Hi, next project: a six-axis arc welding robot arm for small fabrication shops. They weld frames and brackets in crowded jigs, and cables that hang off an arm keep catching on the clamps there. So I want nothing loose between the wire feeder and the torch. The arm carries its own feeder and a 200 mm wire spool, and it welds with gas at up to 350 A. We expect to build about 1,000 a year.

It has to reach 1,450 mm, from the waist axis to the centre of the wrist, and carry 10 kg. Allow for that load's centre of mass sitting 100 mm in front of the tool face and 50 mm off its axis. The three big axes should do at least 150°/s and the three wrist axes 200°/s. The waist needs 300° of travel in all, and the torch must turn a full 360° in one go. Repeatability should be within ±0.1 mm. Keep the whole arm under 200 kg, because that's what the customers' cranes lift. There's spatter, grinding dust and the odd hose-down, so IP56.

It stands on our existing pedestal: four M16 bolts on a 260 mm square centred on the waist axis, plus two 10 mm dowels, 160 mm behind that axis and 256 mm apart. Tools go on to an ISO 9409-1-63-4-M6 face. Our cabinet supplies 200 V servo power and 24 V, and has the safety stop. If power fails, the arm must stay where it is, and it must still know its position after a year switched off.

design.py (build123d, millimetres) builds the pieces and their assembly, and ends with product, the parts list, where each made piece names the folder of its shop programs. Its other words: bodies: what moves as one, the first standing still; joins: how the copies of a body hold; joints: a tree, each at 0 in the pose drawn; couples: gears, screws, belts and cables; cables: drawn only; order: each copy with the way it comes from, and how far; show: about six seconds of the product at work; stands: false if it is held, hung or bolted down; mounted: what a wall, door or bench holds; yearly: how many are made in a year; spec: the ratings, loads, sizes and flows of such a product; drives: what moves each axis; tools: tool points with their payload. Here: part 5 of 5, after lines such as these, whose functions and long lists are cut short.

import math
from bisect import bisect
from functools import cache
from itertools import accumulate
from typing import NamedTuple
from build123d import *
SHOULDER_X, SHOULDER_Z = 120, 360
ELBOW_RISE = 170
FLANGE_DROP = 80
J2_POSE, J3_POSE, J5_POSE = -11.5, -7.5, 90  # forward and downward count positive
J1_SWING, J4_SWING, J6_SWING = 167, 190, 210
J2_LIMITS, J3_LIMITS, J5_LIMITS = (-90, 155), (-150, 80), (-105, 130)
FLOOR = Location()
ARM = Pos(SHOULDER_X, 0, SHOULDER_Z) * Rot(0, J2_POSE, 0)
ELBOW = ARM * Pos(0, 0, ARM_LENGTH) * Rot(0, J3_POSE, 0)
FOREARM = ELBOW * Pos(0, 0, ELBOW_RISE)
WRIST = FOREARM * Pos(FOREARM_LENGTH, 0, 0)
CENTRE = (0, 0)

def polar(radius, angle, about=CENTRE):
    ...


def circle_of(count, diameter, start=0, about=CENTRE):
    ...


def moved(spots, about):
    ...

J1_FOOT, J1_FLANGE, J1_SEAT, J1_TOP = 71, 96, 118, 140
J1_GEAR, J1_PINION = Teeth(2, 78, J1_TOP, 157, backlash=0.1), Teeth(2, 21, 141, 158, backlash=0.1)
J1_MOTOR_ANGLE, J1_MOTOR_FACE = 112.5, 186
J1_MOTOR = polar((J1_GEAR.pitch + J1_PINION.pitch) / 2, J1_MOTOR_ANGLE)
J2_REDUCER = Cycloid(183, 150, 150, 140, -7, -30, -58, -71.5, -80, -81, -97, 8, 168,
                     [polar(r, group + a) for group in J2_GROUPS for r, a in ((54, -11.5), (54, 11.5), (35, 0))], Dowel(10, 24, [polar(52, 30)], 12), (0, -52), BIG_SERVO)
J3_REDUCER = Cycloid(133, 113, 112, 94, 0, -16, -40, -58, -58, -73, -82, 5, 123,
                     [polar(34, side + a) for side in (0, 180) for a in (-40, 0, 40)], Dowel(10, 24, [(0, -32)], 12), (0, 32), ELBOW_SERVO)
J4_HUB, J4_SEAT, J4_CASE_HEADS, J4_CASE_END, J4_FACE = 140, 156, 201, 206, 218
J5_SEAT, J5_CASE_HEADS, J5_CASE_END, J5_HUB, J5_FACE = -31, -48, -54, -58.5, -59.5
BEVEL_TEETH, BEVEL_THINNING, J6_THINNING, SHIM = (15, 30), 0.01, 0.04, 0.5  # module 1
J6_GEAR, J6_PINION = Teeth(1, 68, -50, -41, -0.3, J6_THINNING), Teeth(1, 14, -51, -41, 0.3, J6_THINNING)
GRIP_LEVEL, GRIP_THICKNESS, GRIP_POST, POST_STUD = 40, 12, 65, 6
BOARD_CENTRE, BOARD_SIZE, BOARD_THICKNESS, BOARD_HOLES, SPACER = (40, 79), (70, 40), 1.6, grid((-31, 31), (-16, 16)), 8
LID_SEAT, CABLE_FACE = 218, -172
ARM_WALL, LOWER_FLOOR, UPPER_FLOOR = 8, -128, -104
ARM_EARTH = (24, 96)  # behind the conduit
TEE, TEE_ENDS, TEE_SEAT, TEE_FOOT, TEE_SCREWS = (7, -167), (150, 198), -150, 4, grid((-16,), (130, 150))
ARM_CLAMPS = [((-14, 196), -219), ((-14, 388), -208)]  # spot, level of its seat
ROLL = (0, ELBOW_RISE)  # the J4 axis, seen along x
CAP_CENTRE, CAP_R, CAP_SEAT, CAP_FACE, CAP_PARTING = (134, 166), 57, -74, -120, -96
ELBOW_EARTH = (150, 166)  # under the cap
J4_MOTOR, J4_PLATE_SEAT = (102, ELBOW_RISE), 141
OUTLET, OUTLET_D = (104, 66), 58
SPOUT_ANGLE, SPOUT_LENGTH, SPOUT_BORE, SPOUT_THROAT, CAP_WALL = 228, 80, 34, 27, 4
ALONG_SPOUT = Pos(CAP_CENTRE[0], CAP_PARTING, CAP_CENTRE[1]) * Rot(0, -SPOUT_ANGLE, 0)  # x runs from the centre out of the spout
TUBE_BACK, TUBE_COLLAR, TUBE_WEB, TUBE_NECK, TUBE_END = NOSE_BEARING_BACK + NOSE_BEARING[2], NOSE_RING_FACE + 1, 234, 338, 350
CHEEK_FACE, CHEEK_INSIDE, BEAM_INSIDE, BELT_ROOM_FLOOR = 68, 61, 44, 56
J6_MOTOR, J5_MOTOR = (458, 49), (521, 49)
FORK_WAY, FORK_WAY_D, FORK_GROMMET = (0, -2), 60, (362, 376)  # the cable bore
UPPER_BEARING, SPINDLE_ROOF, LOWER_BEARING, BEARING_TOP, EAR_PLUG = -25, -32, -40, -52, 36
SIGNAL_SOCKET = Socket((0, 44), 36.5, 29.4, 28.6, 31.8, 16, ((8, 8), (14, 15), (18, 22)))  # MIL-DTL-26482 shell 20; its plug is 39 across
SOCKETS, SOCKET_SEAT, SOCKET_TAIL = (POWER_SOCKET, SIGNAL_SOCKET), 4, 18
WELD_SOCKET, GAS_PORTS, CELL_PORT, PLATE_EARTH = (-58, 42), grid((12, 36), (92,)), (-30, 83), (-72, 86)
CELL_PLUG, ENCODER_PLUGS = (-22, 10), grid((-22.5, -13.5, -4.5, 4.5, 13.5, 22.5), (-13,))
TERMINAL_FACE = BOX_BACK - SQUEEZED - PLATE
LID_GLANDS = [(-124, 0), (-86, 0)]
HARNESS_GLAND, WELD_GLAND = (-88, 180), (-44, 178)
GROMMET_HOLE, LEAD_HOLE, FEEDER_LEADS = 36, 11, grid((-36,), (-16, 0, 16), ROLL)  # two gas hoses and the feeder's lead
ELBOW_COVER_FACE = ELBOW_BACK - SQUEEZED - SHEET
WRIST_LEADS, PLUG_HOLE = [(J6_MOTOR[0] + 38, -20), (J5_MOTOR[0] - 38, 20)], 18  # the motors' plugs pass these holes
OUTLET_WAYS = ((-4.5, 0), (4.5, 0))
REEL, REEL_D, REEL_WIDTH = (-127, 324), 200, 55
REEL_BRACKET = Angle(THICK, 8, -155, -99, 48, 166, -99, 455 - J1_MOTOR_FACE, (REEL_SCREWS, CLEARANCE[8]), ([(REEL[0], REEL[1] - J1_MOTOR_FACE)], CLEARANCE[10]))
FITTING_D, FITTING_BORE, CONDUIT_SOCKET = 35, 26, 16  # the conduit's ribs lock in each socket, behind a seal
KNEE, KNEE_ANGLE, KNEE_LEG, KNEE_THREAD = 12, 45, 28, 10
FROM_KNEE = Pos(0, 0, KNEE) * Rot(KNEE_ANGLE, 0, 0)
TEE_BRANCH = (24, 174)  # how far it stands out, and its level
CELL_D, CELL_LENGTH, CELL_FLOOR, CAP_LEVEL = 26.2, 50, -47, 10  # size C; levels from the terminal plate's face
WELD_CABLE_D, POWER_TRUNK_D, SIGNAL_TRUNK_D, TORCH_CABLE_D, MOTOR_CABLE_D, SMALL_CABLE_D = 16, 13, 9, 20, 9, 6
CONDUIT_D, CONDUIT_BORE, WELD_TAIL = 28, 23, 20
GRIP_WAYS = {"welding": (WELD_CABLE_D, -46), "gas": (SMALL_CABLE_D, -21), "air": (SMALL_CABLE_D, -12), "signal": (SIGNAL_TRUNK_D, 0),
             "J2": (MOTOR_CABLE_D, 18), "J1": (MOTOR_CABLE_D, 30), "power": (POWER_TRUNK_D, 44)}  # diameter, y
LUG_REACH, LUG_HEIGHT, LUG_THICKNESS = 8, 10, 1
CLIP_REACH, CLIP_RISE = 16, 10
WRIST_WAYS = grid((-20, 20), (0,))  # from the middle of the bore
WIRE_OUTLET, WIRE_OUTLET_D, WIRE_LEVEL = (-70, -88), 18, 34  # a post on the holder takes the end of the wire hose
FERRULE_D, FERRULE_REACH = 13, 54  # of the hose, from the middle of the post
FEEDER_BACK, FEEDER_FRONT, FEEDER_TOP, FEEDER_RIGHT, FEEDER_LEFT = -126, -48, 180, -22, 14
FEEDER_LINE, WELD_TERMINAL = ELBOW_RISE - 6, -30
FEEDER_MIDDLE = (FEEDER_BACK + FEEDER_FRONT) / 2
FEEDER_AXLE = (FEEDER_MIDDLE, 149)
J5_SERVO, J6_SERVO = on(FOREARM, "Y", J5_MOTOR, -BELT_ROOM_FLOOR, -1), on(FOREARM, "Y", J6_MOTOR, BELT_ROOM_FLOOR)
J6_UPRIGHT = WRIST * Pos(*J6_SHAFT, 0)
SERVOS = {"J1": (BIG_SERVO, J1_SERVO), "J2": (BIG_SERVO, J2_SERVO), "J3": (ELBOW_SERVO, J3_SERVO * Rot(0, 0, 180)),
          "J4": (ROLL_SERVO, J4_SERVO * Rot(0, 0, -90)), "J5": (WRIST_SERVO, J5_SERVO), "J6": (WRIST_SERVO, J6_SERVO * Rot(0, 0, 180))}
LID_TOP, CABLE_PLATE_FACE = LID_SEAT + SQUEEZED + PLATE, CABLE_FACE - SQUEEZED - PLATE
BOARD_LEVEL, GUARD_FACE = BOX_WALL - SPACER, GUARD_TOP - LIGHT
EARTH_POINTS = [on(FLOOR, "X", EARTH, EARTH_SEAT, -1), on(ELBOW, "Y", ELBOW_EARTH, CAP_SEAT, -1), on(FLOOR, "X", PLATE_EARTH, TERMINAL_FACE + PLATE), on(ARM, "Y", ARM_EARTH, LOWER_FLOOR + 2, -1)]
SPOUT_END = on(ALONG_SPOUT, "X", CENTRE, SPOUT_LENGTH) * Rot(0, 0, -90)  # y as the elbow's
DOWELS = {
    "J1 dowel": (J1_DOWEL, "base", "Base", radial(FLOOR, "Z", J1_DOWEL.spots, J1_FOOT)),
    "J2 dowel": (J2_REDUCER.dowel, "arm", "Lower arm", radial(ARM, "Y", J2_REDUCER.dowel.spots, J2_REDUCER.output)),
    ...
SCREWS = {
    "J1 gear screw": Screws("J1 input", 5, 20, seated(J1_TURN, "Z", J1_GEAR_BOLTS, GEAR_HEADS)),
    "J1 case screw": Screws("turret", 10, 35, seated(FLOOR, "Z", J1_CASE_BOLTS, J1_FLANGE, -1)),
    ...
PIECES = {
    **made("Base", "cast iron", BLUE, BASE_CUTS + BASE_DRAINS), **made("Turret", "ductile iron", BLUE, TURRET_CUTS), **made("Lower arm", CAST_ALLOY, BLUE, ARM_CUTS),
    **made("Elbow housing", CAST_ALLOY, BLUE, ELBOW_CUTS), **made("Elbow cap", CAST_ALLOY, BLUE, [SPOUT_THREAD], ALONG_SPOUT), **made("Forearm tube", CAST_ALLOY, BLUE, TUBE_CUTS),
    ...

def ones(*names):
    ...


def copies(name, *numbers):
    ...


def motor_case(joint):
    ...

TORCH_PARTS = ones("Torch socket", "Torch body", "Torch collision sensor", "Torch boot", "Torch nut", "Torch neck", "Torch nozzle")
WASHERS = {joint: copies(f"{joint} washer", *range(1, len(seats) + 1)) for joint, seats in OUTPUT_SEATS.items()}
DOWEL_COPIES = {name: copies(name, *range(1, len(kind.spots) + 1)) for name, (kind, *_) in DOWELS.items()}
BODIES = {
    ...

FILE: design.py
    "wrist": [*ones("Wrist housing", "J5 reducer case", "Cheek bearing inner", "Trunnion", "Pinion seal", "Ear plug", "Neck seal", "Spindle bearing outer", "Bearing cap", "Wrist gasket", "Flange seal"), *copies("Shaft bearing outer", 1, 2, 3, 4)],
    "flange": [*ones("Tool flange", "Spindle", "J6 sleeve", "Spindle bearing inner", "Tool dowel", "Torch ring", "Torch holder", "Torch clamp"), *TORCH_PARTS],
    "J1 input": ones("J1 reducer input", "Centre gear", "Gear bearing inner"),
    "J1 motor": ones("J1 rotor", "J1 pinion", "Pinion washer"),
    "J2 motor": ones("J2 rotor", "J2 reducer input", "Seal washer"),
    "J3 motor": [*ones("J3 rotor", "J3 reducer input"), "Seal washer-2"],
    "J4 input": ones("J4 reducer input", "J4 pulley"),
    "J4 motor": ones("J4 rotor", "J4 motor pulley"),
    "J5 input": ones("J5 reducer input", "J5 pulley"),
    "J5 motor": ones("J5 rotor", "J5 motor pulley"),
    "J6 shaft": [*ones("Pinion shaft", "Bevel gear", "Wide washer", "Long spacer", "Mesh shim"), *copies("Shaft bearing inner", 1, 2)],
    "J6 input": [*ones("Bevel pinion", "J6 pulley", "Short spacer"), "Wide washer-2", *copies("Mesh shim", 2, 3), *copies("Shaft bearing inner", 3, 4)],
    "J6 motor": ones("J6 rotor", "J6 motor pulley"),
}
for screw_name, screw_kind in SCREWS.items():
    BODIES[screw_kind.body] += copies(screw_name)
for dowel_name, (_, dowel_body, *_) in DOWELS.items():
    BODIES[dowel_body] += DOWEL_COPIES[dowel_name]


def at(link, x, y, z):
    return [round(v, 4) for v in (link * Pos(x, y, z)).position]


def toward(link, x, y, z):
    return [round(v, 6) for v in ((link * Pos(x, y, z)).position - link.position).normalized()]


def hinge(name, carrier, moves, link, place, axis, limits=None, pose=0):
    return {"name": name, "type": "hinge", "on": carrier, "moves": moves, "at": at(link, *place), "axis": toward(link, *axis), **({"range": [v - pose for v in limits]} if limits else {})}


X, Y, Z = (1, 0, 0), (0, 1, 0), (0, 0, 1)
BACK, RIGHT, DOWN = (-1, 0, 0), (0, -1, 0), (0, 0, -1)
JOINTS = [
    hinge("J1", "base", "turret", FLOOR, (0, 0, J1_SEAT), Z, (-J1_SWING, J1_SWING)),
    hinge("J2", "turret", "arm", ARM, (0, J2_REDUCER.seat, 0), Y, J2_LIMITS, J2_POSE),
    hinge("J3", "arm", "elbow", ELBOW, (0, J3_REDUCER.seat, 0), Y, J3_LIMITS, J3_POSE),
    hinge("J4", "elbow", "forearm", FOREARM, (J4_CASE_END, 0, 0), X, (-J4_SWING, J4_SWING)),
    hinge("J5", "forearm", "wrist", WRIST, (0, 0, 0), Y, J5_LIMITS, J5_POSE),
    hinge("J6", "wrist", "flange", WRIST, (0, 0, BEARING_TOP), Z, (-J6_SWING, J6_SWING)),
    hinge("J1 input", "turret", "J1 input", FLOOR, (0, 0, J1_TOP), Z),
    hinge("J1 motor", "turret", "J1 motor", FLOOR, (*J1_MOTOR, J1_MOTOR_FACE), Z),
    hinge("J2 motor", "turret", "J2 motor", ARM, (0, J2_REDUCER.motor_face, 0), Y),
    hinge("J3 motor", "elbow", "J3 motor", ELBOW, (0, J3_REDUCER.motor_face, 0), Y),
    hinge("J4 input", "elbow", "J4 input", FOREARM, (J4_SEAT, 0, 0), X),
    hinge("J4 motor", "elbow", "J4 motor", ELBOW, (J4_SEAT, *J4_MOTOR), X),
    hinge("J5 input", "forearm", "J5 input", WRIST, (0, J5_CASE_END, 0), Y),
    hinge("J5 motor", "forearm", "J5 motor", J5_SERVO, (0, 0, 0), DOWN),
    hinge("J6 shaft", "wrist", "J6 shaft", J6_UPRIGHT, (0, 0, UPPER_BEARING), Z),
    hinge("J6 input", "wrist", "J6 input", WRIST, (0, CHEEK_INSIDE, 0), Y),
    hinge("J6 motor", "forearm", "J6 motor", J6_SERVO, (0, 0, 0), Z),
]


def unit(follows, drive, ratio, output):
    return {"follows": follows, "drive": drive, "ratio": ratio, "between": ones(f"{drive} reducer input", f"{drive} reducer {output}"), "unit": True}


def belted(joint):
    return {"follows": f"{joint} motor", "drive": f"{joint} input", "between": ones(f"{joint} motor pulley", f"{joint} pulley"), "belt": f"{joint} belt-1"}


COUPLES = [
    unit("J1 input", "J1", -32.54, "carrier"),
    {"follows": "J1 motor", "drive": "J1 input", "ratio": -J1_GEAR.count / J1_PINION.count, "between": ones("J1 pinion", "Centre gear")},
    unit("J2 motor", "J2", 121, "output"), unit("J3 motor", "J3", -107.66, "output"),
    unit("J4 input", "J4", -50, "output"), belted("J4"), unit("J5 input", "J5", 101, "case"), belted("J5"),
    {"follows": "J6 shaft", "drive": "J6", "ratio": -J6_GEAR.count / J6_PINION.count, "between": ones("Pinion shaft", "Spindle")},
    {"follows": "J6 input", "drive": "J6 shaft", "ratio": BEVEL_TEETH[1] / BEVEL_TEETH[0], "between": ones("Bevel pinion", "Bevel gear")}, belted("J6"),
]


def drive(joint, rated, peak, speed):
    return {"joint": joint, "by": ones(f"{joint} stator", f"{joint} rotor"), "rated": rated, "peak": peak, "speed": speed, "brake": True}


# Each rating is the least of the reducer's own, of motor torque x ratio x efficiency (0.87 cycloidal, 0.85 geared, 0.68 strain wave)
# and of what the belt's teeth carry, which decides on J6; there the 608 bearings have twice the static rating that the peak asks.
# Full speed takes 3,000 to 3,400 rpm on J1 to J3 and J6, and 4,700 to 4,850 on J4 and J5.
DRIVES = [drive("J1", 490, 1225, 169), drive("J2", 600, 1500, 169), drive("J3", 220, 612, 169), drive("J4", 43, 96, 280), drive("J5", 26, 57, 240), {**drive("J6", 10, 21, 520), "with": "J5"}]


def put(names, link=FLOOR, way=Z, travel=60):
    return {"put": ones(names) if isinstance(names, str) else names, "from": toward(link, *way), "travel": travel}


def first(*names):
    return {"put": ones(*names)}


def tighten(name):
    kind = SCREWS[name]
    return {"put": copies(name), "from": toward(kind.places[0], *Z), "travel": kind.length + 2}


def pinned(name):
    kind, _, _, places = DOWELS[name]
    return {"put": DOWEL_COPIES[name], "from": toward(places[0], *Z), "travel": kind.length}


def earthed(number, screw, travel=20):
    return [*(put(copies(name, number), EARTH_POINTS[number - 1], Z, travel) for name in ("Earth lug", "Toothed washer")), tighten(screw)]


def group(name, *steps):
    return {"group": name, "steps": list(steps)}


def bearing(name, number=1):
    return [f"{name} inner-{number}", f"{name} outer-{number}"]


def motor(joint):
    return [*motor_case(joint), f"{joint} rotor-1"]


def reducer(joint, output="output"):
    return ones(f"{joint} reducer case", f"{joint} reducer {output}", f"{joint} reducer input")


def cycloid_gearing(joint):
    return group(f"{joint} gearing", first(f"{joint} reducer case", f"{joint} reducer output"), stretched(f"{joint} O-ring"))


def motor_with_gear(joint, washer):
    """The input gear is bolted to its motor on the bench, and goes in and comes out with it."""
    return group(f"{joint} motor", {"put": motor(joint)}, put(f"{joint} reducer input", way=RIGHT, travel=40), put([washer], way=RIGHT, travel=20), tighten(f"{joint} draw bolt"))


def stretched(name):
    """An O-ring is stretched over its pilot into the groove."""
    return {"put": ones(name), "in_place": "opened"}


def looped(joint):
    return {"put": ones(f"{joint} belt"), "in_place": "wound"}


def motor_on_plate(joint, plate):
    place = SERVOS[joint][1]
    return group(f"{joint} motor", {"put": motor(joint)}, put([plate], place, Z, 40), tighten(f"{joint} motor screw"), put(f"{joint} motor pulley", place, Z, 30), tighten(f"{joint} set screw"))


# The faces under the motors, the J1 carrier, the arm's two hubs, the elbow's cap, its outlet plate, the nose ring, the trunnion and the short spacer get liquid gasket as they are closed.
ORDER = [
    group("J1 gearing", {"put": reducer("J1", "carrier")}, stretched("J1 O-ring"), put("Centre gear"), tighten("J1 gear screw"), put(bearing("Gear bearing"))),
    group("turret", first("Turret"), put("J1 liner", way=DOWN, travel=80), put("Sleeve seal", way=DOWN, travel=140), put(["@J1 gearing"], way=DOWN, travel=140), tighten("J1 case screw"),
          tighten("Turret plug"), put("Waist stop pin", way=DOWN, travel=40), put("Waist stop sleeve", way=DOWN, travel=40)),
    first("Base"), tighten("Base plug"), put("J1 drain plug", way=Y, travel=20), pinned("J1 dowel"), put(["@turret"], travel=80), tighten("J1 carrier screw"), put("Sleeve gasket", way=DOWN), put("J1 sleeve", way=DOWN, travel=190), tighten("J1 sleeve screw"),
    put("Floor gasket", way=DOWN, travel=20), put("Floor plate", way=DOWN, travel=20), tighten("Floor plate screw"),
    group("J1 motor", {"put": motor("J1")}, put("J1 pinion", way=DOWN), put("Pinion washer", way=DOWN, travel=20), tighten("J1 pinion screw")),
    put(["@J1 motor"]), tighten("J1 motor screw"), tighten("J1 grease plug"),
    cycloid_gearing("J2"), motor_with_gear("J2", "Seal washer-1"),
    put("Input seal", way=RIGHT), put(["@J2 gearing"], way=RIGHT, travel=80), tighten("J2 case screw"), put(["@J2 motor"], way=Y, travel=130), tighten("J2 motor screw"), tighten("J2 grease outlet"),
    put(copies("Stop pin", 1, 2), way=RIGHT, travel=40), put(copies("Stop sleeve", 1, 2), way=RIGHT, travel=25),
    group("lower arm", first("Lower arm"), pinned("J2 dowel"), pinned("J3 dowel"), *earthed(4, "Arm earth screw")),
    put(["@lower arm"], way=RIGHT), put(WASHERS["Shoulder"], way=RIGHT, travel=20), tighten("Shoulder screw"),
    cycloid_gearing("J3"), motor_with_gear("J3", "Seal washer-2"),
    group("J4 gearing", {"put": reducer("J4")}, stretched("J4 O-ring"), put("J4 pulley", ELBOW, BACK, 20), tighten("J4 pulley screw")),
    motor_on_plate("J4", "J4 motor plate-1"), group("hub", first("J4 hub"), pinned("J4 dowel"), put(bearing("Nose bearing"), ELBOW, X, 20)),
    group("elbow", first("Elbow housing"), put(["Input seal-2"], way=RIGHT), put(["@J3 gearing"], way=RIGHT), tighten("J3 case screw"), put(["@J3 motor"], way=Y, travel=130), tighten("J3 motor screw"),
          tighten("J3 grease outlet"), put(copies("Elbow stop pin", 1, 2), way=RIGHT, travel=40), put(copies("Elbow stop sleeve", 1, 2), way=RIGHT, travel=25),
          put(["@J4 gearing"], ELBOW, X, 110), tighten("J4 case screw"), put("J4 shim", ELBOW, X, 20), put(["@hub"], ELBOW, X, 20), put("Nose ring", ELBOW, X, 20), tighten("Nose ring screw"),
          put(["@J4 motor"], ELBOW, X, 110), looped("J4"), tighten("J4 plate screw"), put(["Eye bolt-3"], ELBOW, Z, 25)),
    put(["@elbow"], way=Y), put(WASHERS["Elbow"], way=RIGHT, travel=20), tighten("Elbow screw"), tighten("Arm grease plug"),
    group("tube", first("Forearm tube"), put("J4 sleeve", FOREARM, BACK, 30), put("Name plate", way=RIGHT, travel=10), tighten("Name plate screw")),
    put(["J4 shim-2"], FOREARM, X, 20), put(["@tube"], FOREARM, X, 120), tighten("Tube screw"), group("fork", first("Fork"), pinned("Fork dowel"), put("Fork grommet", FOREARM, BACK, 40)), put(["@fork"], FOREARM, X, 30),
    *({"put": copies("Fork screw", *numbers), "path": [[28 * v for v in toward(FOREARM, *BACK)], [0, side * 60, 0]]} for side, numbers in ((1, (1, 4)), (-1, (2, 3)))),
    group("spindle", first("Spindle"), pinned("Flange dowel"), put("J6 sleeve", WRIST, DOWN, 50), put(bearing("Spindle bearing"), WRIST, DOWN, 35)),
    group("bearing cap", first("Bearing cap"), put("Flange seal", WRIST, DOWN, 20)),
    group("wrist", first("Wrist housing"), put("Neck seal", WRIST, DOWN, 30), put(bearing("Shaft bearing", 1), WRIST, DOWN, 30), put("Long spacer", WRIST, Z, 80), put(bearing("Shaft bearing", 2), WRIST, Z, 70),
          put("Pinion shaft", WRIST, DOWN), put("Mesh shim", WRIST, Z, 70), put("Bevel gear", WRIST, Z, 70), put("Wide washer", WRIST, Z), tighten("Bevel gear screw"), put("Ear plug", WRIST, Z, 20),
          put(["@spindle"], WRIST, DOWN, 40), put("Wrist gasket", WRIST, DOWN, 30), put(["@bearing cap"], WRIST, DOWN, 30), tighten("Bearing cap screw"), put("Tool flange", WRIST, DOWN, 30), tighten("Flange screw"),
          put(copies("Wrist grease plug", 1, 2), WRIST, X, 10), put(copies("Wrist grease plug", 3, 4), WRIST, BACK, 10),
          pinned("J5 case dowel"), put(reducer("J5"), way=RIGHT, travel=40), tighten("J5 case screw")),
    group("trunnion", first("Trunnion"), put("Pinion seal", way=Y, travel=20), put(bearing("Shaft bearing", 3), way=RIGHT, travel=20), put("Short spacer", way=Y, travel=20), put(bearing("Shaft bearing", 4), way=Y, travel=20),
          put(bearing("Cheek bearing"), way=RIGHT, travel=20), put(["Mesh shim-2"], way=RIGHT, travel=10), put("Bevel pinion", way=RIGHT, travel=30)),
    put(["@wrist"], WRIST, X, 120), put(["@trunnion"], way=Y, travel=30), tighten("Trunnion screw"),
    put(ones("J5 dowel", "J5 diamond pin"), way=RIGHT, travel=20), tighten("J5 output screw"), put("J5 pulley", way=RIGHT, travel=20), tighten("J5 pulley screw"),
    put(["Mesh shim-3"], way=Y, travel=10), put("J6 pulley", way=Y, travel=20), put(["Wide washer-2"], way=Y, travel=20), tighten("J6 pulley screw"),
    motor_on_plate("J5", "Wrist motor plate-1"), put(["@J5 motor"], way=RIGHT, travel=120), looped("J5"), tighten("J5 plate screw"),
    motor_on_plate("J6", "Wrist motor plate-2"), put(["@J6 motor"], way=Y, travel=120), looped("J6"), tighten("J6 plate screw"),
    group("guard", first("Channel guard"), put(copies("Guard grommet", 1, 2), FOREARM, Z, 10)), put("Window seal", FOREARM, DOWN, 80), put(["@guard"], FOREARM, DOWN, 80), tighten("Guard screw"),
    put("Cover gasket", way=RIGHT, travel=30), put("Right cover", way=RIGHT, travel=30), tighten("Right cover screw"),
    put(["Cover gasket-2"], way=Y, travel=30), put("Left cover", way=Y, travel=30), tighten("Left cover screw"),
    *earthed(2, "Elbow earth screw"), group("cap", first("Elbow cap"), put("Conduit elbow", ELBOW * ALONG_SPOUT, X, 15)), put(["@cap"], way=RIGHT, travel=30),
    tighten("Cap screw"), put("Outlet plate", way=Y, travel=20), tighten("Outlet screw"), put("Outlet gland", way=Y, travel=20),
    group("elbow cover", first("Elbow cover"), put([*ones("Torch cable grommet"), *copies("Lead grommet", 1, 2, 3)], ELBOW, BACK, 15)),
    put("Elbow gasket", ELBOW, BACK, 15), put(["@elbow cover"], ELBOW, BACK, 15), tighten("Elbow cover screw"),
    put(copies("Cable clip", 1, 2), way=RIGHT, travel=20), tighten("Clip screw"),
    {"put": ones("Conduit tee"), "path": [[0, -4, 0], [54 * v for v in toward(ARM, *DOWN)], [0, -90, 0]]}, tighten("Tee screw"),
    put("Cable gasket", way=RIGHT, travel=20), put("Cable plate", way=RIGHT, travel=20), tighten("Cable plate screw"), put(ones("Harness gland", "Welding cable gland"), way=RIGHT, travel=20),
    put("Lid gasket", travel=20), put("Turret lid", travel=20), tighten("Lid screw"), put(copies("Motor cable gland", 1, 2), travel=20), *(put(copies("Eye bolt", k), travel=25) for k in (1, 2)), put("Blanking plug", way=X, travel=15),
    *earthed(1, "Earth screw", 90), put(copies("Board spacer", 1, 2, 3, 4), way=BACK, travel=90), put("Battery board", way=BACK, travel=90), tighten("Board screw"),
    group("terminals", first("Terminal plate"), put(ones("Harness socket", "Signal socket"), way=BACK, travel=30), tighten("Socket screw"),
          put([*ones("Welding socket", "Cell holder"), *copies("Gas fitting", 1, 2)], way=BACK), *earthed(3, "Plate earth screw"),
          put(copies("Grip post", 1, 2), way=X, travel=10), put("Cable grip", way=X, travel=20), tighten("Grip screw")),
    put("Terminal gasket", way=BACK, travel=20), put(["@terminals"], way=BACK, travel=90), tighten("Terminal plate screw"), put("Encoder cell", way=BACK), put("Cell cap", way=BACK, travel=15),
    group("reel", first("Reel bracket"), put("Wire reel", way=Y, travel=20), tighten("Reel screw")), put(["@reel"], way=BACK, travel=140), tighten("Reel bracket screw"),
    group("feeder", first("Feeder bracket"), put("Feeder body", ELBOW, Z, 20), tighten("Feeder screw"), put("Feeder motor", way=Y, travel=20), tighten("Feeder motor screw"),
          put(copies("Feeder knob", 1, 2), ELBOW, Z, 12)), put(["@feeder"], way=Y, travel=80), tighten("Feeder bracket screw"),
    group("holder", first("Torch holder"), pinned("Holder dowel"), pinned("Holder diamond pin")),
    group("torch mount", first("Torch ring"), put(["@holder"], WRIST, DOWN, 20), tighten("Holder screw"), put("Tool dowel", WRIST, Z, 20)),
    put(["@torch mount"], WRIST, DOWN, 20), tighten("Tool screw"), put(TORCH_PARTS, WRIST, X, 60), put("Torch clamp", WRIST, X, 30), tighten("Clamp screw"),
]

# The outer rings of the gear bearing and the cheek bearing float in their bores; the small bearings, the nose's and the spindle's are clamped.
PRESSED = [
    ones("Gear bearing inner", "Centre gear"), ones("Cheek bearing inner", "Trunnion"), ones("Tool dowel", "Torch ring"),
    *([dowel, "Fork-1"] for dowel in ones("J5 dowel", "J5 diamond pin")), *([dowel, f"{host}-1"] for name, (_, _, host, _) in DOWELS.items() for dowel in DOWEL_COPIES[name]),
    ones("Waist stop pin", "Turret"), ones("Waist stop sleeve", "Waist stop pin"), *([pin, "Turret-1"] for pin in copies("Stop pin", 1, 2)), *zip(copies("Stop sleeve", 1, 2), copies("Stop pin", 1, 2)),
    *([pin, "Elbow housing-1"] for pin in copies("Elbow stop pin", 1, 2)), *zip(copies("Elbow stop sleeve", 1, 2), copies("Elbow stop pin", 1, 2)),
    ones("Sleeve seal", "Turret"), ones("Input seal", "Turret"), ["Input seal-2", "Elbow housing-1"], ones("Neck seal", "Wrist housing"), ones("Pinion seal", "Trunnion"), ones("Ear plug", "Wrist housing"), ones("Flange seal", "Bearing cap"),
    ones("Fork grommet", "Fork"),
]
JOINS = [[*pair, "press"] for pair in PRESSED] + [[*ones("Torch body", half), "clamp"] for half in ("Torch clamp", "Torch holder")]

# Supply rails, all from the cabinet, which is left out and holds their fuses:
#   200 V three-phase from its six servo drives: 25 A peak each for J1 and J2 (on doubled poles), 15 A peak for J3, 5 A for J4, 3 A each for J5 and J6.
#   24 V, 3 A from its brake outputs, one for each brake. The two-channel stop relay cuts both rails, and the brakes fall in.
#   24 V, 3.5 A for the feeder. 5 V, 1 A from the drives for the six encoders. Welding current to 350 A in 70 mm2, which bears 355 A without a pause.
#   3.3 V, 0.6 mA from the battery board to the encoders while the cabinet is off. The cell lasts 14,000 such hours, and is changed from outside.
#   Protective earth: a wire each to a screw of its own in base, terminal plate, lower arm and elbow, and a core to each servo's frame, which earths turret and forearm.
# Harness socket, 37 poles: 12 for J1 and J2, 12 for J3 to J6, 8 for the brakes, 2 for the feeder, 3 for earth.
# Signal socket, 36 of 41 poles: 24 for the encoders, 6 for their screens, 4 for the collision sensor and 2 for the thermal protectors in one loop, both to the stop relay.
# From the harness socket run a cable each to the J1 and J2 servos, and the power trunk. The screened signal trunk takes up the battery board's six pairs,
# and hands the leads of the J1 and J2 encoders to those two cables in the turret. Both trunks and the two hoses go on through the lower arm in one conduit.
# In the elbow's cap they branch into a plugged cable each for J3 to J6, the feeder's lead and the hoses.
# The torch cable takes wire, gas, current and the sensor's leads from the feeder to the torch.
# All that passes J1 is robot cable for 360 degrees of twist a metre, and is free for more than the 464 that this asks between the grip and the turret's glands.
# The wrist's two cables, of the same kind, are free for more than the 528 that J4 asks.
# A servo's power, brake and encoder leads are drawn as one thin cable
LINKS = {"base": FLOOR, "turret": FLOOR, "arm": ARM, "elbow": ELBOW, "forearm": FOREARM, "wrist": WRIST, "flange": WRIST}
LEAST_BEND = 3  # radius, in diameters of the cable
HOSE, EARTH_WIRE, CELL_WIRE = "blue plastic", "#8cc030 plastic", "red plastic"


def laid(d, corners):
    """Points along straight runs from corner to corner (body, x, y, z), each corner rounded with the cable's least radius."""
    radius, places = LEAST_BEND * d, [Vector(at(LINKS[body], *place)) for body, *place in corners]
    ways = [(b - a).normalized() for a, b in zip(places, places[1:])]
    points = []
    for (body, *_), place, before, after in zip(corners, places, [ways[0], *ways], [*ways, ways[-1]]):
        half = math.radians(before.get_angle(after)) / 2
        if half < 0.02:
            points.append((body, place, after))
        else:
            reach, crown = radius * math.tan(half), place + (after - before).normalized() * radius * (1 / math.cos(half) - 1)
            points += [(body, place - before * reach, before), (body, crown, (before + after).normalized()), (body, place + after * reach, after)]
    return [[body, [round(v, 3) for v in place], [round(v, 4) for v in way]] for body, place, way in points]


def cable(d, corners=(), hanging=(), finish="black rubber"):
    """Laid by its corners, and from there hanging free through points (body, place, way)."""
    free = [[body, at(LINKS[body], *place), toward(LINKS[body], *way)] for body, place, way in hanging]
    return {"d": d, "finish": finish, "through": (laid(d, corners) if corners else []) + free}


def across(body, start, out, end, back, *loop):
    """Leaves start along x as far as out, passes the corners of its loop, and comes to end along x from back."""
    return [(body, *place) for place in (start, (out, *start[1:]), *loop, (back, *end[1:]), end)]


SOCKET_END, GAS_END, BOARD_FACE, TUNNEL_BEND = TERMINAL_FACE + SOCKET_TAIL, TERMINAL_FACE + 7, BOARD_LEVEL - BOARD_THICKNESS, -135
# Each cable lies in a loop in the cellar, and so do the thin leads in the box: the terminal plate draws out by 70, until its grip is clear of the base
SERVICE_LOOPS = {
    "welding": [(-106, -22, 44), (-99, 46, 49), (-6, 45, -6), (5, -15, 54)],
    "power": [(-74, 22, 15), (-38, -78, 14), (50, -49, 16), (10, 13, 45)],
    "J1": [(-114, 36, 51), (-48, 72, 21), (22, 112, 11), (-1, 11, 41)],
    "J2": [(-3, 0, 13), (59, 48, 12), (77, -62, 15), (-19, 4, 12)],
    "signal": [(-96, -8, 29), (-47, -65, 39), (8, -89, 36), (-11, -6, 24)],
    "gas": [(-101, -36, 20), (-16, -67, 26), (19, -60, 26), (-13, -13, 42)],
    "air": [(-93, -16, 19), (-24, -99, 11), (47, -47, 51), (-19, -6, 13)],
}
IN_CONDUIT = {"power": (0, -5), "signal": (0, 6.5), "gas": (8, 2.5), "air": (-8, 2.5)}
CONDUIT_START, CONDUIT_END = CABLE_PLATE_FACE - 5, KNEE_LEG - CONDUIT_SOCKET  # in the turret's fitting, and beyond the knee of the elbow's
COIL, COIL_RADIUS, COIL_TURNS = (122, TUBE_END + 6), WRIST_WAYS[1][0], 3  # the wrist's two cables take up the twist of J4 as a coil
IN_SPOUT = {"J6": CENTRE, **dict(zip(("J4", "J3", "gas", "air", "feeder", "J5"), circle_of(6, 14))), "earth": (0, -10)}


def up_the_waist(name, start, bends, *turret):
    """From the terminal plate through the grip, round the cellar and up the liner."""
    y = GRIP_WAYS[name][1]
    return [*across("base", start, bends[0], (TUNNEL_BEND, y, GRIP_LEVEL), bends[1]), *(("base", *place) for place in SERVICE_LOOPS[name]), *(("turret", *place) for place in turret)]


def into_conduit(name, start, bends, *turret, finish="black rubber"):
    x, z = moved([IN_CONDUIT[name]], HARNESS_GLAND)[0]
    return cable(GRIP_WAYS[name][0], up_the_waist(name, start, bends, *turret, (x, CABLE_FACE + 23, z), (x, CONDUIT_START, z)), finish=finish)


def in_spout(run, side=0, y=0):
    x, z = polar(side, SPOUT_ANGLE + 90, polar(run, SPOUT_ANGLE, CAP_CENTRE))
    return (x, CAP_PARTING + y, z)


def beyond_knee(run, side=0, y=0):
    return at(SPOUT_END * FROM_KNEE, -side, y, run)


def from_conduit(name, run, *elbow):
    """Out of the conduit's end, round the knee, along the spout as far as run, and on through the elbow."""
    side, y = IN_SPOUT[name]
    knee = in_spout(SPOUT_LENGTH + KNEE + y * math.tan(math.radians(KNEE_ANGLE / 2)), side, y)
    return [("elbow", *place) for place in (beyond_knee(CONDUIT_END, side, y), knee, in_spout(run, side, y), *elbow)]


def through_cover(k, inside, outside):
    return [(x, *FEEDER_LEADS[k]) for x in (inside, outside)]


def through_outlet(k, inside, outside):
    x, z = moved(OUTLET_WAYS, OUTLET)[k]
    return [(x, y, z) for y in (inside, outside)]


def round_the_torch(first, last, steps=30):
    """Points (body, place, way) of a coil from the angle first to the angle last, which starts and ends along the forearm."""
    (start, end), points = COIL, []
    for t in (k / steps for k in range(steps + 1)):
        angle, rate = first + (last - first) * t * t * (3 - 2 * t), math.radians(last - first) * 6 * t * (1 - t)
        (y, z), (dy, dz) = polar(COIL_RADIUS, angle, (0, t * FORK_WAY[1])), polar(COIL_RADIUS * rate, angle + 90)
        points.append(["elbow" if t < 0.5 else "forearm", at(FOREARM, start + t * (end - start), y, z), toward(FOREARM, end - start, dy, dz)])
    return points


def to_wrist_motor(k, lead, angle, socket):
    """Coiled round the torch cable through J4, then through the fork's grommet and up through the guard."""
    (x, y), z, (across_y, across_z) = WRIST_LEADS[k], FORK_WAY[1], polar(COIL_RADIUS, angle, ROLL)
    before = laid(SMALL_CABLE_D, [*lead, *(("elbow", level, across_y, across_z) for level in (COIL[0] - 22, COIL[0]))])
    after = laid(SMALL_CABLE_D, [("forearm", *place) for place in ((FORK_GROMMET[0], y, z), (x, y, z), (x, y, J5_MOTOR[1]), (*socket, J5_MOTOR[1]))])
    return {**cable(SMALL_CABLE_D), "through": before[:-1] + round_the_torch(angle, 180 * (1 - k) - 360 * COIL_TURNS) + after}


def lug_end(k):
    return at(EARTH_POINTS[k], LUG_REACH, 0, LUG_HEIGHT)


def on_lug(spot, seat, rise):
    return [(spot[0] + LUG_REACH, seat - LUG_HEIGHT - height, spot[1]) for height in (rise, 0)]


def in_clip(k):
    (x, z), level = ARM_CLAMPS[k]
    return [("arm", (x + CLIP_REACH, level - CLIP_RISE, z + step), Z) for step in (-8, 8)]


def on_board(spot, height):
    return (BOARD_FACE - height, BOARD_CENTRE[0] + spot[0], BOARD_CENTRE[1] - spot[1])


def to_signal_socket(k):
    """One encoder's pair of leads, from its plug on the battery board."""
    y, z = polar(11, 120 - 16 * k, SIGNAL_SOCKET.spot)
    top = on_board(ENCODER_PLUGS[k], 12.5 + 2.1 * k)
    places = (on_board(ENCODER_PLUGS[k], 6), top, (top[0], -57, top[2]), (top[0], -57, 68), (-177, 2 * k - 35, 41 + 5 * k), (k - 215, y, z), (SOCKET_END, y, z))
    return cable(2, [("base", *place) for place in places], finish=CELL_WIRE)


INTO_KNEE = toward(SPOUT_END * FROM_KNEE, *DOWN)
WIRE_POST = (REEL[0] + WIRE_OUTLET[0], REEL_BRACKET.back + WIRE_LEVEL, REEL[1] - WIRE_OUTLET[1] + FERRULE_REACH)
CABLES = [
    into_conduit("power", (SOCKET_END, 60, 42), (-207, -175), (3, 15, 202), (-92, -77, 196)),
    into_conduit("signal", (SOCKET_END, SIGNAL_SOCKET.spot[0], GRIP_LEVEL), (-200, -180), (0, 0, 195), (-63, -102, 199)),
    into_conduit("gas", (GAS_END, *GAS_PORTS[0]), (-200, -180), (-3, -11, 189), (-53, -101, 187), finish=HOSE),
    into_conduit("air", (GAS_END, *GAS_PORTS[1]), (-200, -179), (-11, -8, 190), (-106, -80, 186), finish=HOSE),
    cable(MOTOR_CABLE_D, up_the_waist("J1", (SOCKET_END, 45, 47), (-200, -173), (-12, 10, 201), (-71, 11, 191), (*LID_GLANDS[0], 185), (*LID_GLANDS[0], 290),
                                      (-150, J1_MOTOR[1], 249), (J1_MOTOR[0] - 69, J1_MOTOR[1], 249))),
    cable(MOTOR_CABLE_D, up_the_waist("J2", (SOCKET_END, 50, 63), (-197, -185), (-9, 0, 207), (*LID_GLANDS[1], 177), (*LID_GLANDS[1], LID_TOP + 30)),
          [("turret", (-30, 40, 356), (1, 0.3, 0.25)), ("turret", (SHOULDER_X - 69, J2_REDUCER.motor_face + 63, SHOULDER_Z), X)]),
    # The loops of welding cable and conduit are long enough for the whole range of J2 and J3
    cable(WELD_CABLE_D, up_the_waist("welding", (TERMINAL_FACE + WELD_TAIL, *WELD_SOCKET), (-203, -177), (17, 6, 205), (-46, -109, 192),
                                     *((WELD_GLAND[0], y, WELD_GLAND[1]) for y in (CABLE_FACE + 18, CABLE_PLATE_FACE - 28))),
          [("turret", (-33, -251, 193), (0.5, -1, 0.65)), ("turret", (36, -310, 270), (0.55, -0.25, 1)), ("turret", (80, -272, 402), (0.25, 0.7, 1)),
           *in_clip(0), ("arm", (4, -240, 297), Z), *in_clip(1),
           ("arm", (2, -200, 541), (0, 0.25, 1)), ("elbow", (-13, -113, 129), (-0.25, 1, 0.85)), ("elbow", (WELD_TERMINAL, -24, FEEDER_LINE), Y)]),
    cable(3, across("base", (SOCKET_END, 72, 60), -199, lug_end(0), -171, (-192, 45, 87), (-203, 18, 97), (-171, 23, 62)), finish=EARTH_WIRE),
    cable(3, across("base", (SOCKET_END, 64, 66), -198, lug_end(2), -199, (-167, -20, 60)), finish=EARTH_WIRE),
    cable(3, across("base", (TERMINAL_FACE - CELL_FLOOR + 3, *CELL_PORT), -166, on_board(CELL_PLUG, 7), -186, (-175, -77, 96), (-183, -58, 62)), finish=CELL_WIRE),
    *(to_signal_socket(k) for k in range(len(ENCODER_PLUGS))),
    # The conduit is of ribbed polyurethane, which flexes down to a radius of 60. It keeps 84 but for the last 20 degrees at each end of J3, where it comes to 65
    cable(CONDUIT_D, hanging=[*(("turret", (HARNESS_GLAND[0], y, HARNESS_GLAND[1]), RIGHT) for y in (CONDUIT_START, CONDUIT_START - 26)),
                              ("turret", (-67, -290, 218), (0.65, -0.9, 1)), ("turret", (13, -325, 300), (0.85, 0.15, 1)), ("turret", (49, -288, 366), (0.4, 0.95, 1)), ("arm", (-27, -218, 61), (0.6, 1, 0.5)),
                              *(("arm", (*TEE, TEE_ENDS[0] + rise), Z) for rise in (0, CONDUIT_SOCKET))]),
    cable(CONDUIT_D, hanging=[*(("arm", (*TEE, TEE_ENDS[1] - drop), Z) for drop in (CONDUIT_SOCKET, 0)),
                              ("arm", (0, -184, 318), (-0.05, 0.1, 1)), ("arm", (-3, -146, 451), (-0.05, 0.05, 1)), ("arm", (-1, -153, 535), (0.15, -0.15, 1)), ("arm", (26, -147, 629), (0.45, 0.5, 1)),
                              *(("elbow", beyond_knee(run), INTO_KNEE) for run in (KNEE_LEG, CONDUIT_END))]),
    cable(3, [("arm", *place) for place in (*((TEE[0] + out, TEE[1], TEE_BRANCH[1]) for out in (FITTING_BORE / 2, TEE_BRANCH[0] + 12)), *on_lug(ARM_EARTH, LOWER_FLOOR + 2, 16))], finish=EARTH_WIRE),
    cable(3, from_conduit("earth", 20, *on_lug(ELBOW_EARTH, CAP_SEAT, 16)), finish=EARTH_WIRE),

    cable(SMALL_CABLE_D, from_conduit("J3", 43, (107, -82, 152), (104, -28, 150), *through_outlet(0, -12, 78), (96, 55, 0), (54, 55, 0))),
    cable(SMALL_CABLE_D, from_conduit("J4", 38, (116, -82, 148), (112, -28, 150), *through_outlet(1, -12, 70), (190, J4_MOTOR[0], ELBOW_RISE - 66), (190, J4_MOTOR[0], ELBOW_RISE - 44))),
    to_wrist_motor(1, from_conduit("J5", 20, (114, -91, 170), (105, -40, 177)), 110, (J5_MOTOR[0] - 20, 26)),
    to_wrist_motor(0, from_conduit("J6", 32, (107, -82, 157)), 190, (J6_MOTOR[0] + 20, -26)),
    cable(SMALL_CABLE_D, from_conduit("gas", 45, (99, -79, 157), *through_cover(0, 96, 40), (0, -42, FEEDER_LINE), (0, -13, FEEDER_LINE)), finish=HOSE),
    cable(SMALL_CABLE_D, from_conduit("air", 45, (96, -80, 168), *through_cover(1, 95, 45), (-12, -62, FEEDER_LINE), (-12, -13, FEEDER_LINE)), finish=HOSE),
    cable(SMALL_CABLE_D, from_conduit("feeder", 41, (103, -80, 169), *through_cover(2, 103, 30), (-5, 20, 196), (-30, 76, FEEDER_AXLE[1]), (FEEDER_MIDDLE + 26, 76, FEEDER_AXLE[1]))),
    # The torch cable bows up before the wrist. It is 30 longer than its way with the wrist straight, and keeps a radius of 66 with J5 at the end of its range
    cable(TORCH_CABLE_D, hanging=[("elbow", (6, 0, FEEDER_LINE), X), ("elbow", (ELBOW_COVER_FACE - 4, *ROLL), X), ("elbow", (120, *ROLL), X), *(("forearm", (x, *FORK_WAY), X) for x in (TUBE_END, 400)),
                                  ("forearm", (545, 0, 2), (1, 0, 0.2)), ("forearm", (601, 0, 30), (1, 0, 0.65)), ("forearm", (657, 0, 49), X), ("forearm", (716, 0, 20), (0.8, 0, -1)),
                                  ("wrist", (3, 0, -31), DOWN), ("flange", (0, 0, -94), DOWN)]),
    # The wire hose is 1,450 long, which the farthest reach takes up
    cable(9, hanging=[("turret", WIRE_POST, Z), ("turret", (-425, 265, 590), (-1, 0.15, 0.05)), ("turret", (-745, 280, 725), (-0.25, -0.1, 1)),
                      ("turret", (-425, 100, 970), (1, -0.55, 0.05)), ("elbow", (FEEDER_BACK - 16, 0, FEEDER_LINE), X)], finish="#c8404a plastic"),
]

product = {
    "name": "Six-axis hollow-wrist arc welding robot",
    "yearly": 1000,
    "pieces": PIECES,
    "bodies": BODIES,
    "joins": JOINS,
    "joints": JOINTS,
    "couples": COUPLES,
    "drives": DRIVES,
    "tools": [{"on": "Tool flange-1", "at": at(WRIST, 0, 0, -FLANGE_DROP), "payload_kg": 10}],
    "cables": CABLES,
    "order": ORDER,
    "show": [
        {"move": {"J1": -35, "J2": 35, "J3": 25, "J4": 25, "J5": -45, "J6": -110}, "seconds": 1.4},
        {"move": {"J2": 50, "J3": 22, "J5": -55}, "seconds": 0.7},
        {"move": {"J1": 35, "J4": -25, "J6": 110}, "seconds": 2.6, "steady": True},
        {"move": {"J1": 0, "J2": 0, "J3": 0, "J4": 0, "J5": 0, "J6": 0}, "seconds": 1.4},
    ],
    "stands": False,
    "mounted": ["Base-1"],
    "spec": {"grams": 175000, "volts": 200, "ip": 56, "mates": [["Tool flange-1", "PCD 63"]],
             "flows": [{"of": "shielding gas", "bar": 3, "in": [TERMINAL_FACE - 12, *port], "out": [TERMINAL_FACE + 5, *port], "bore": 4} for port in GAS_PORTS]},
}
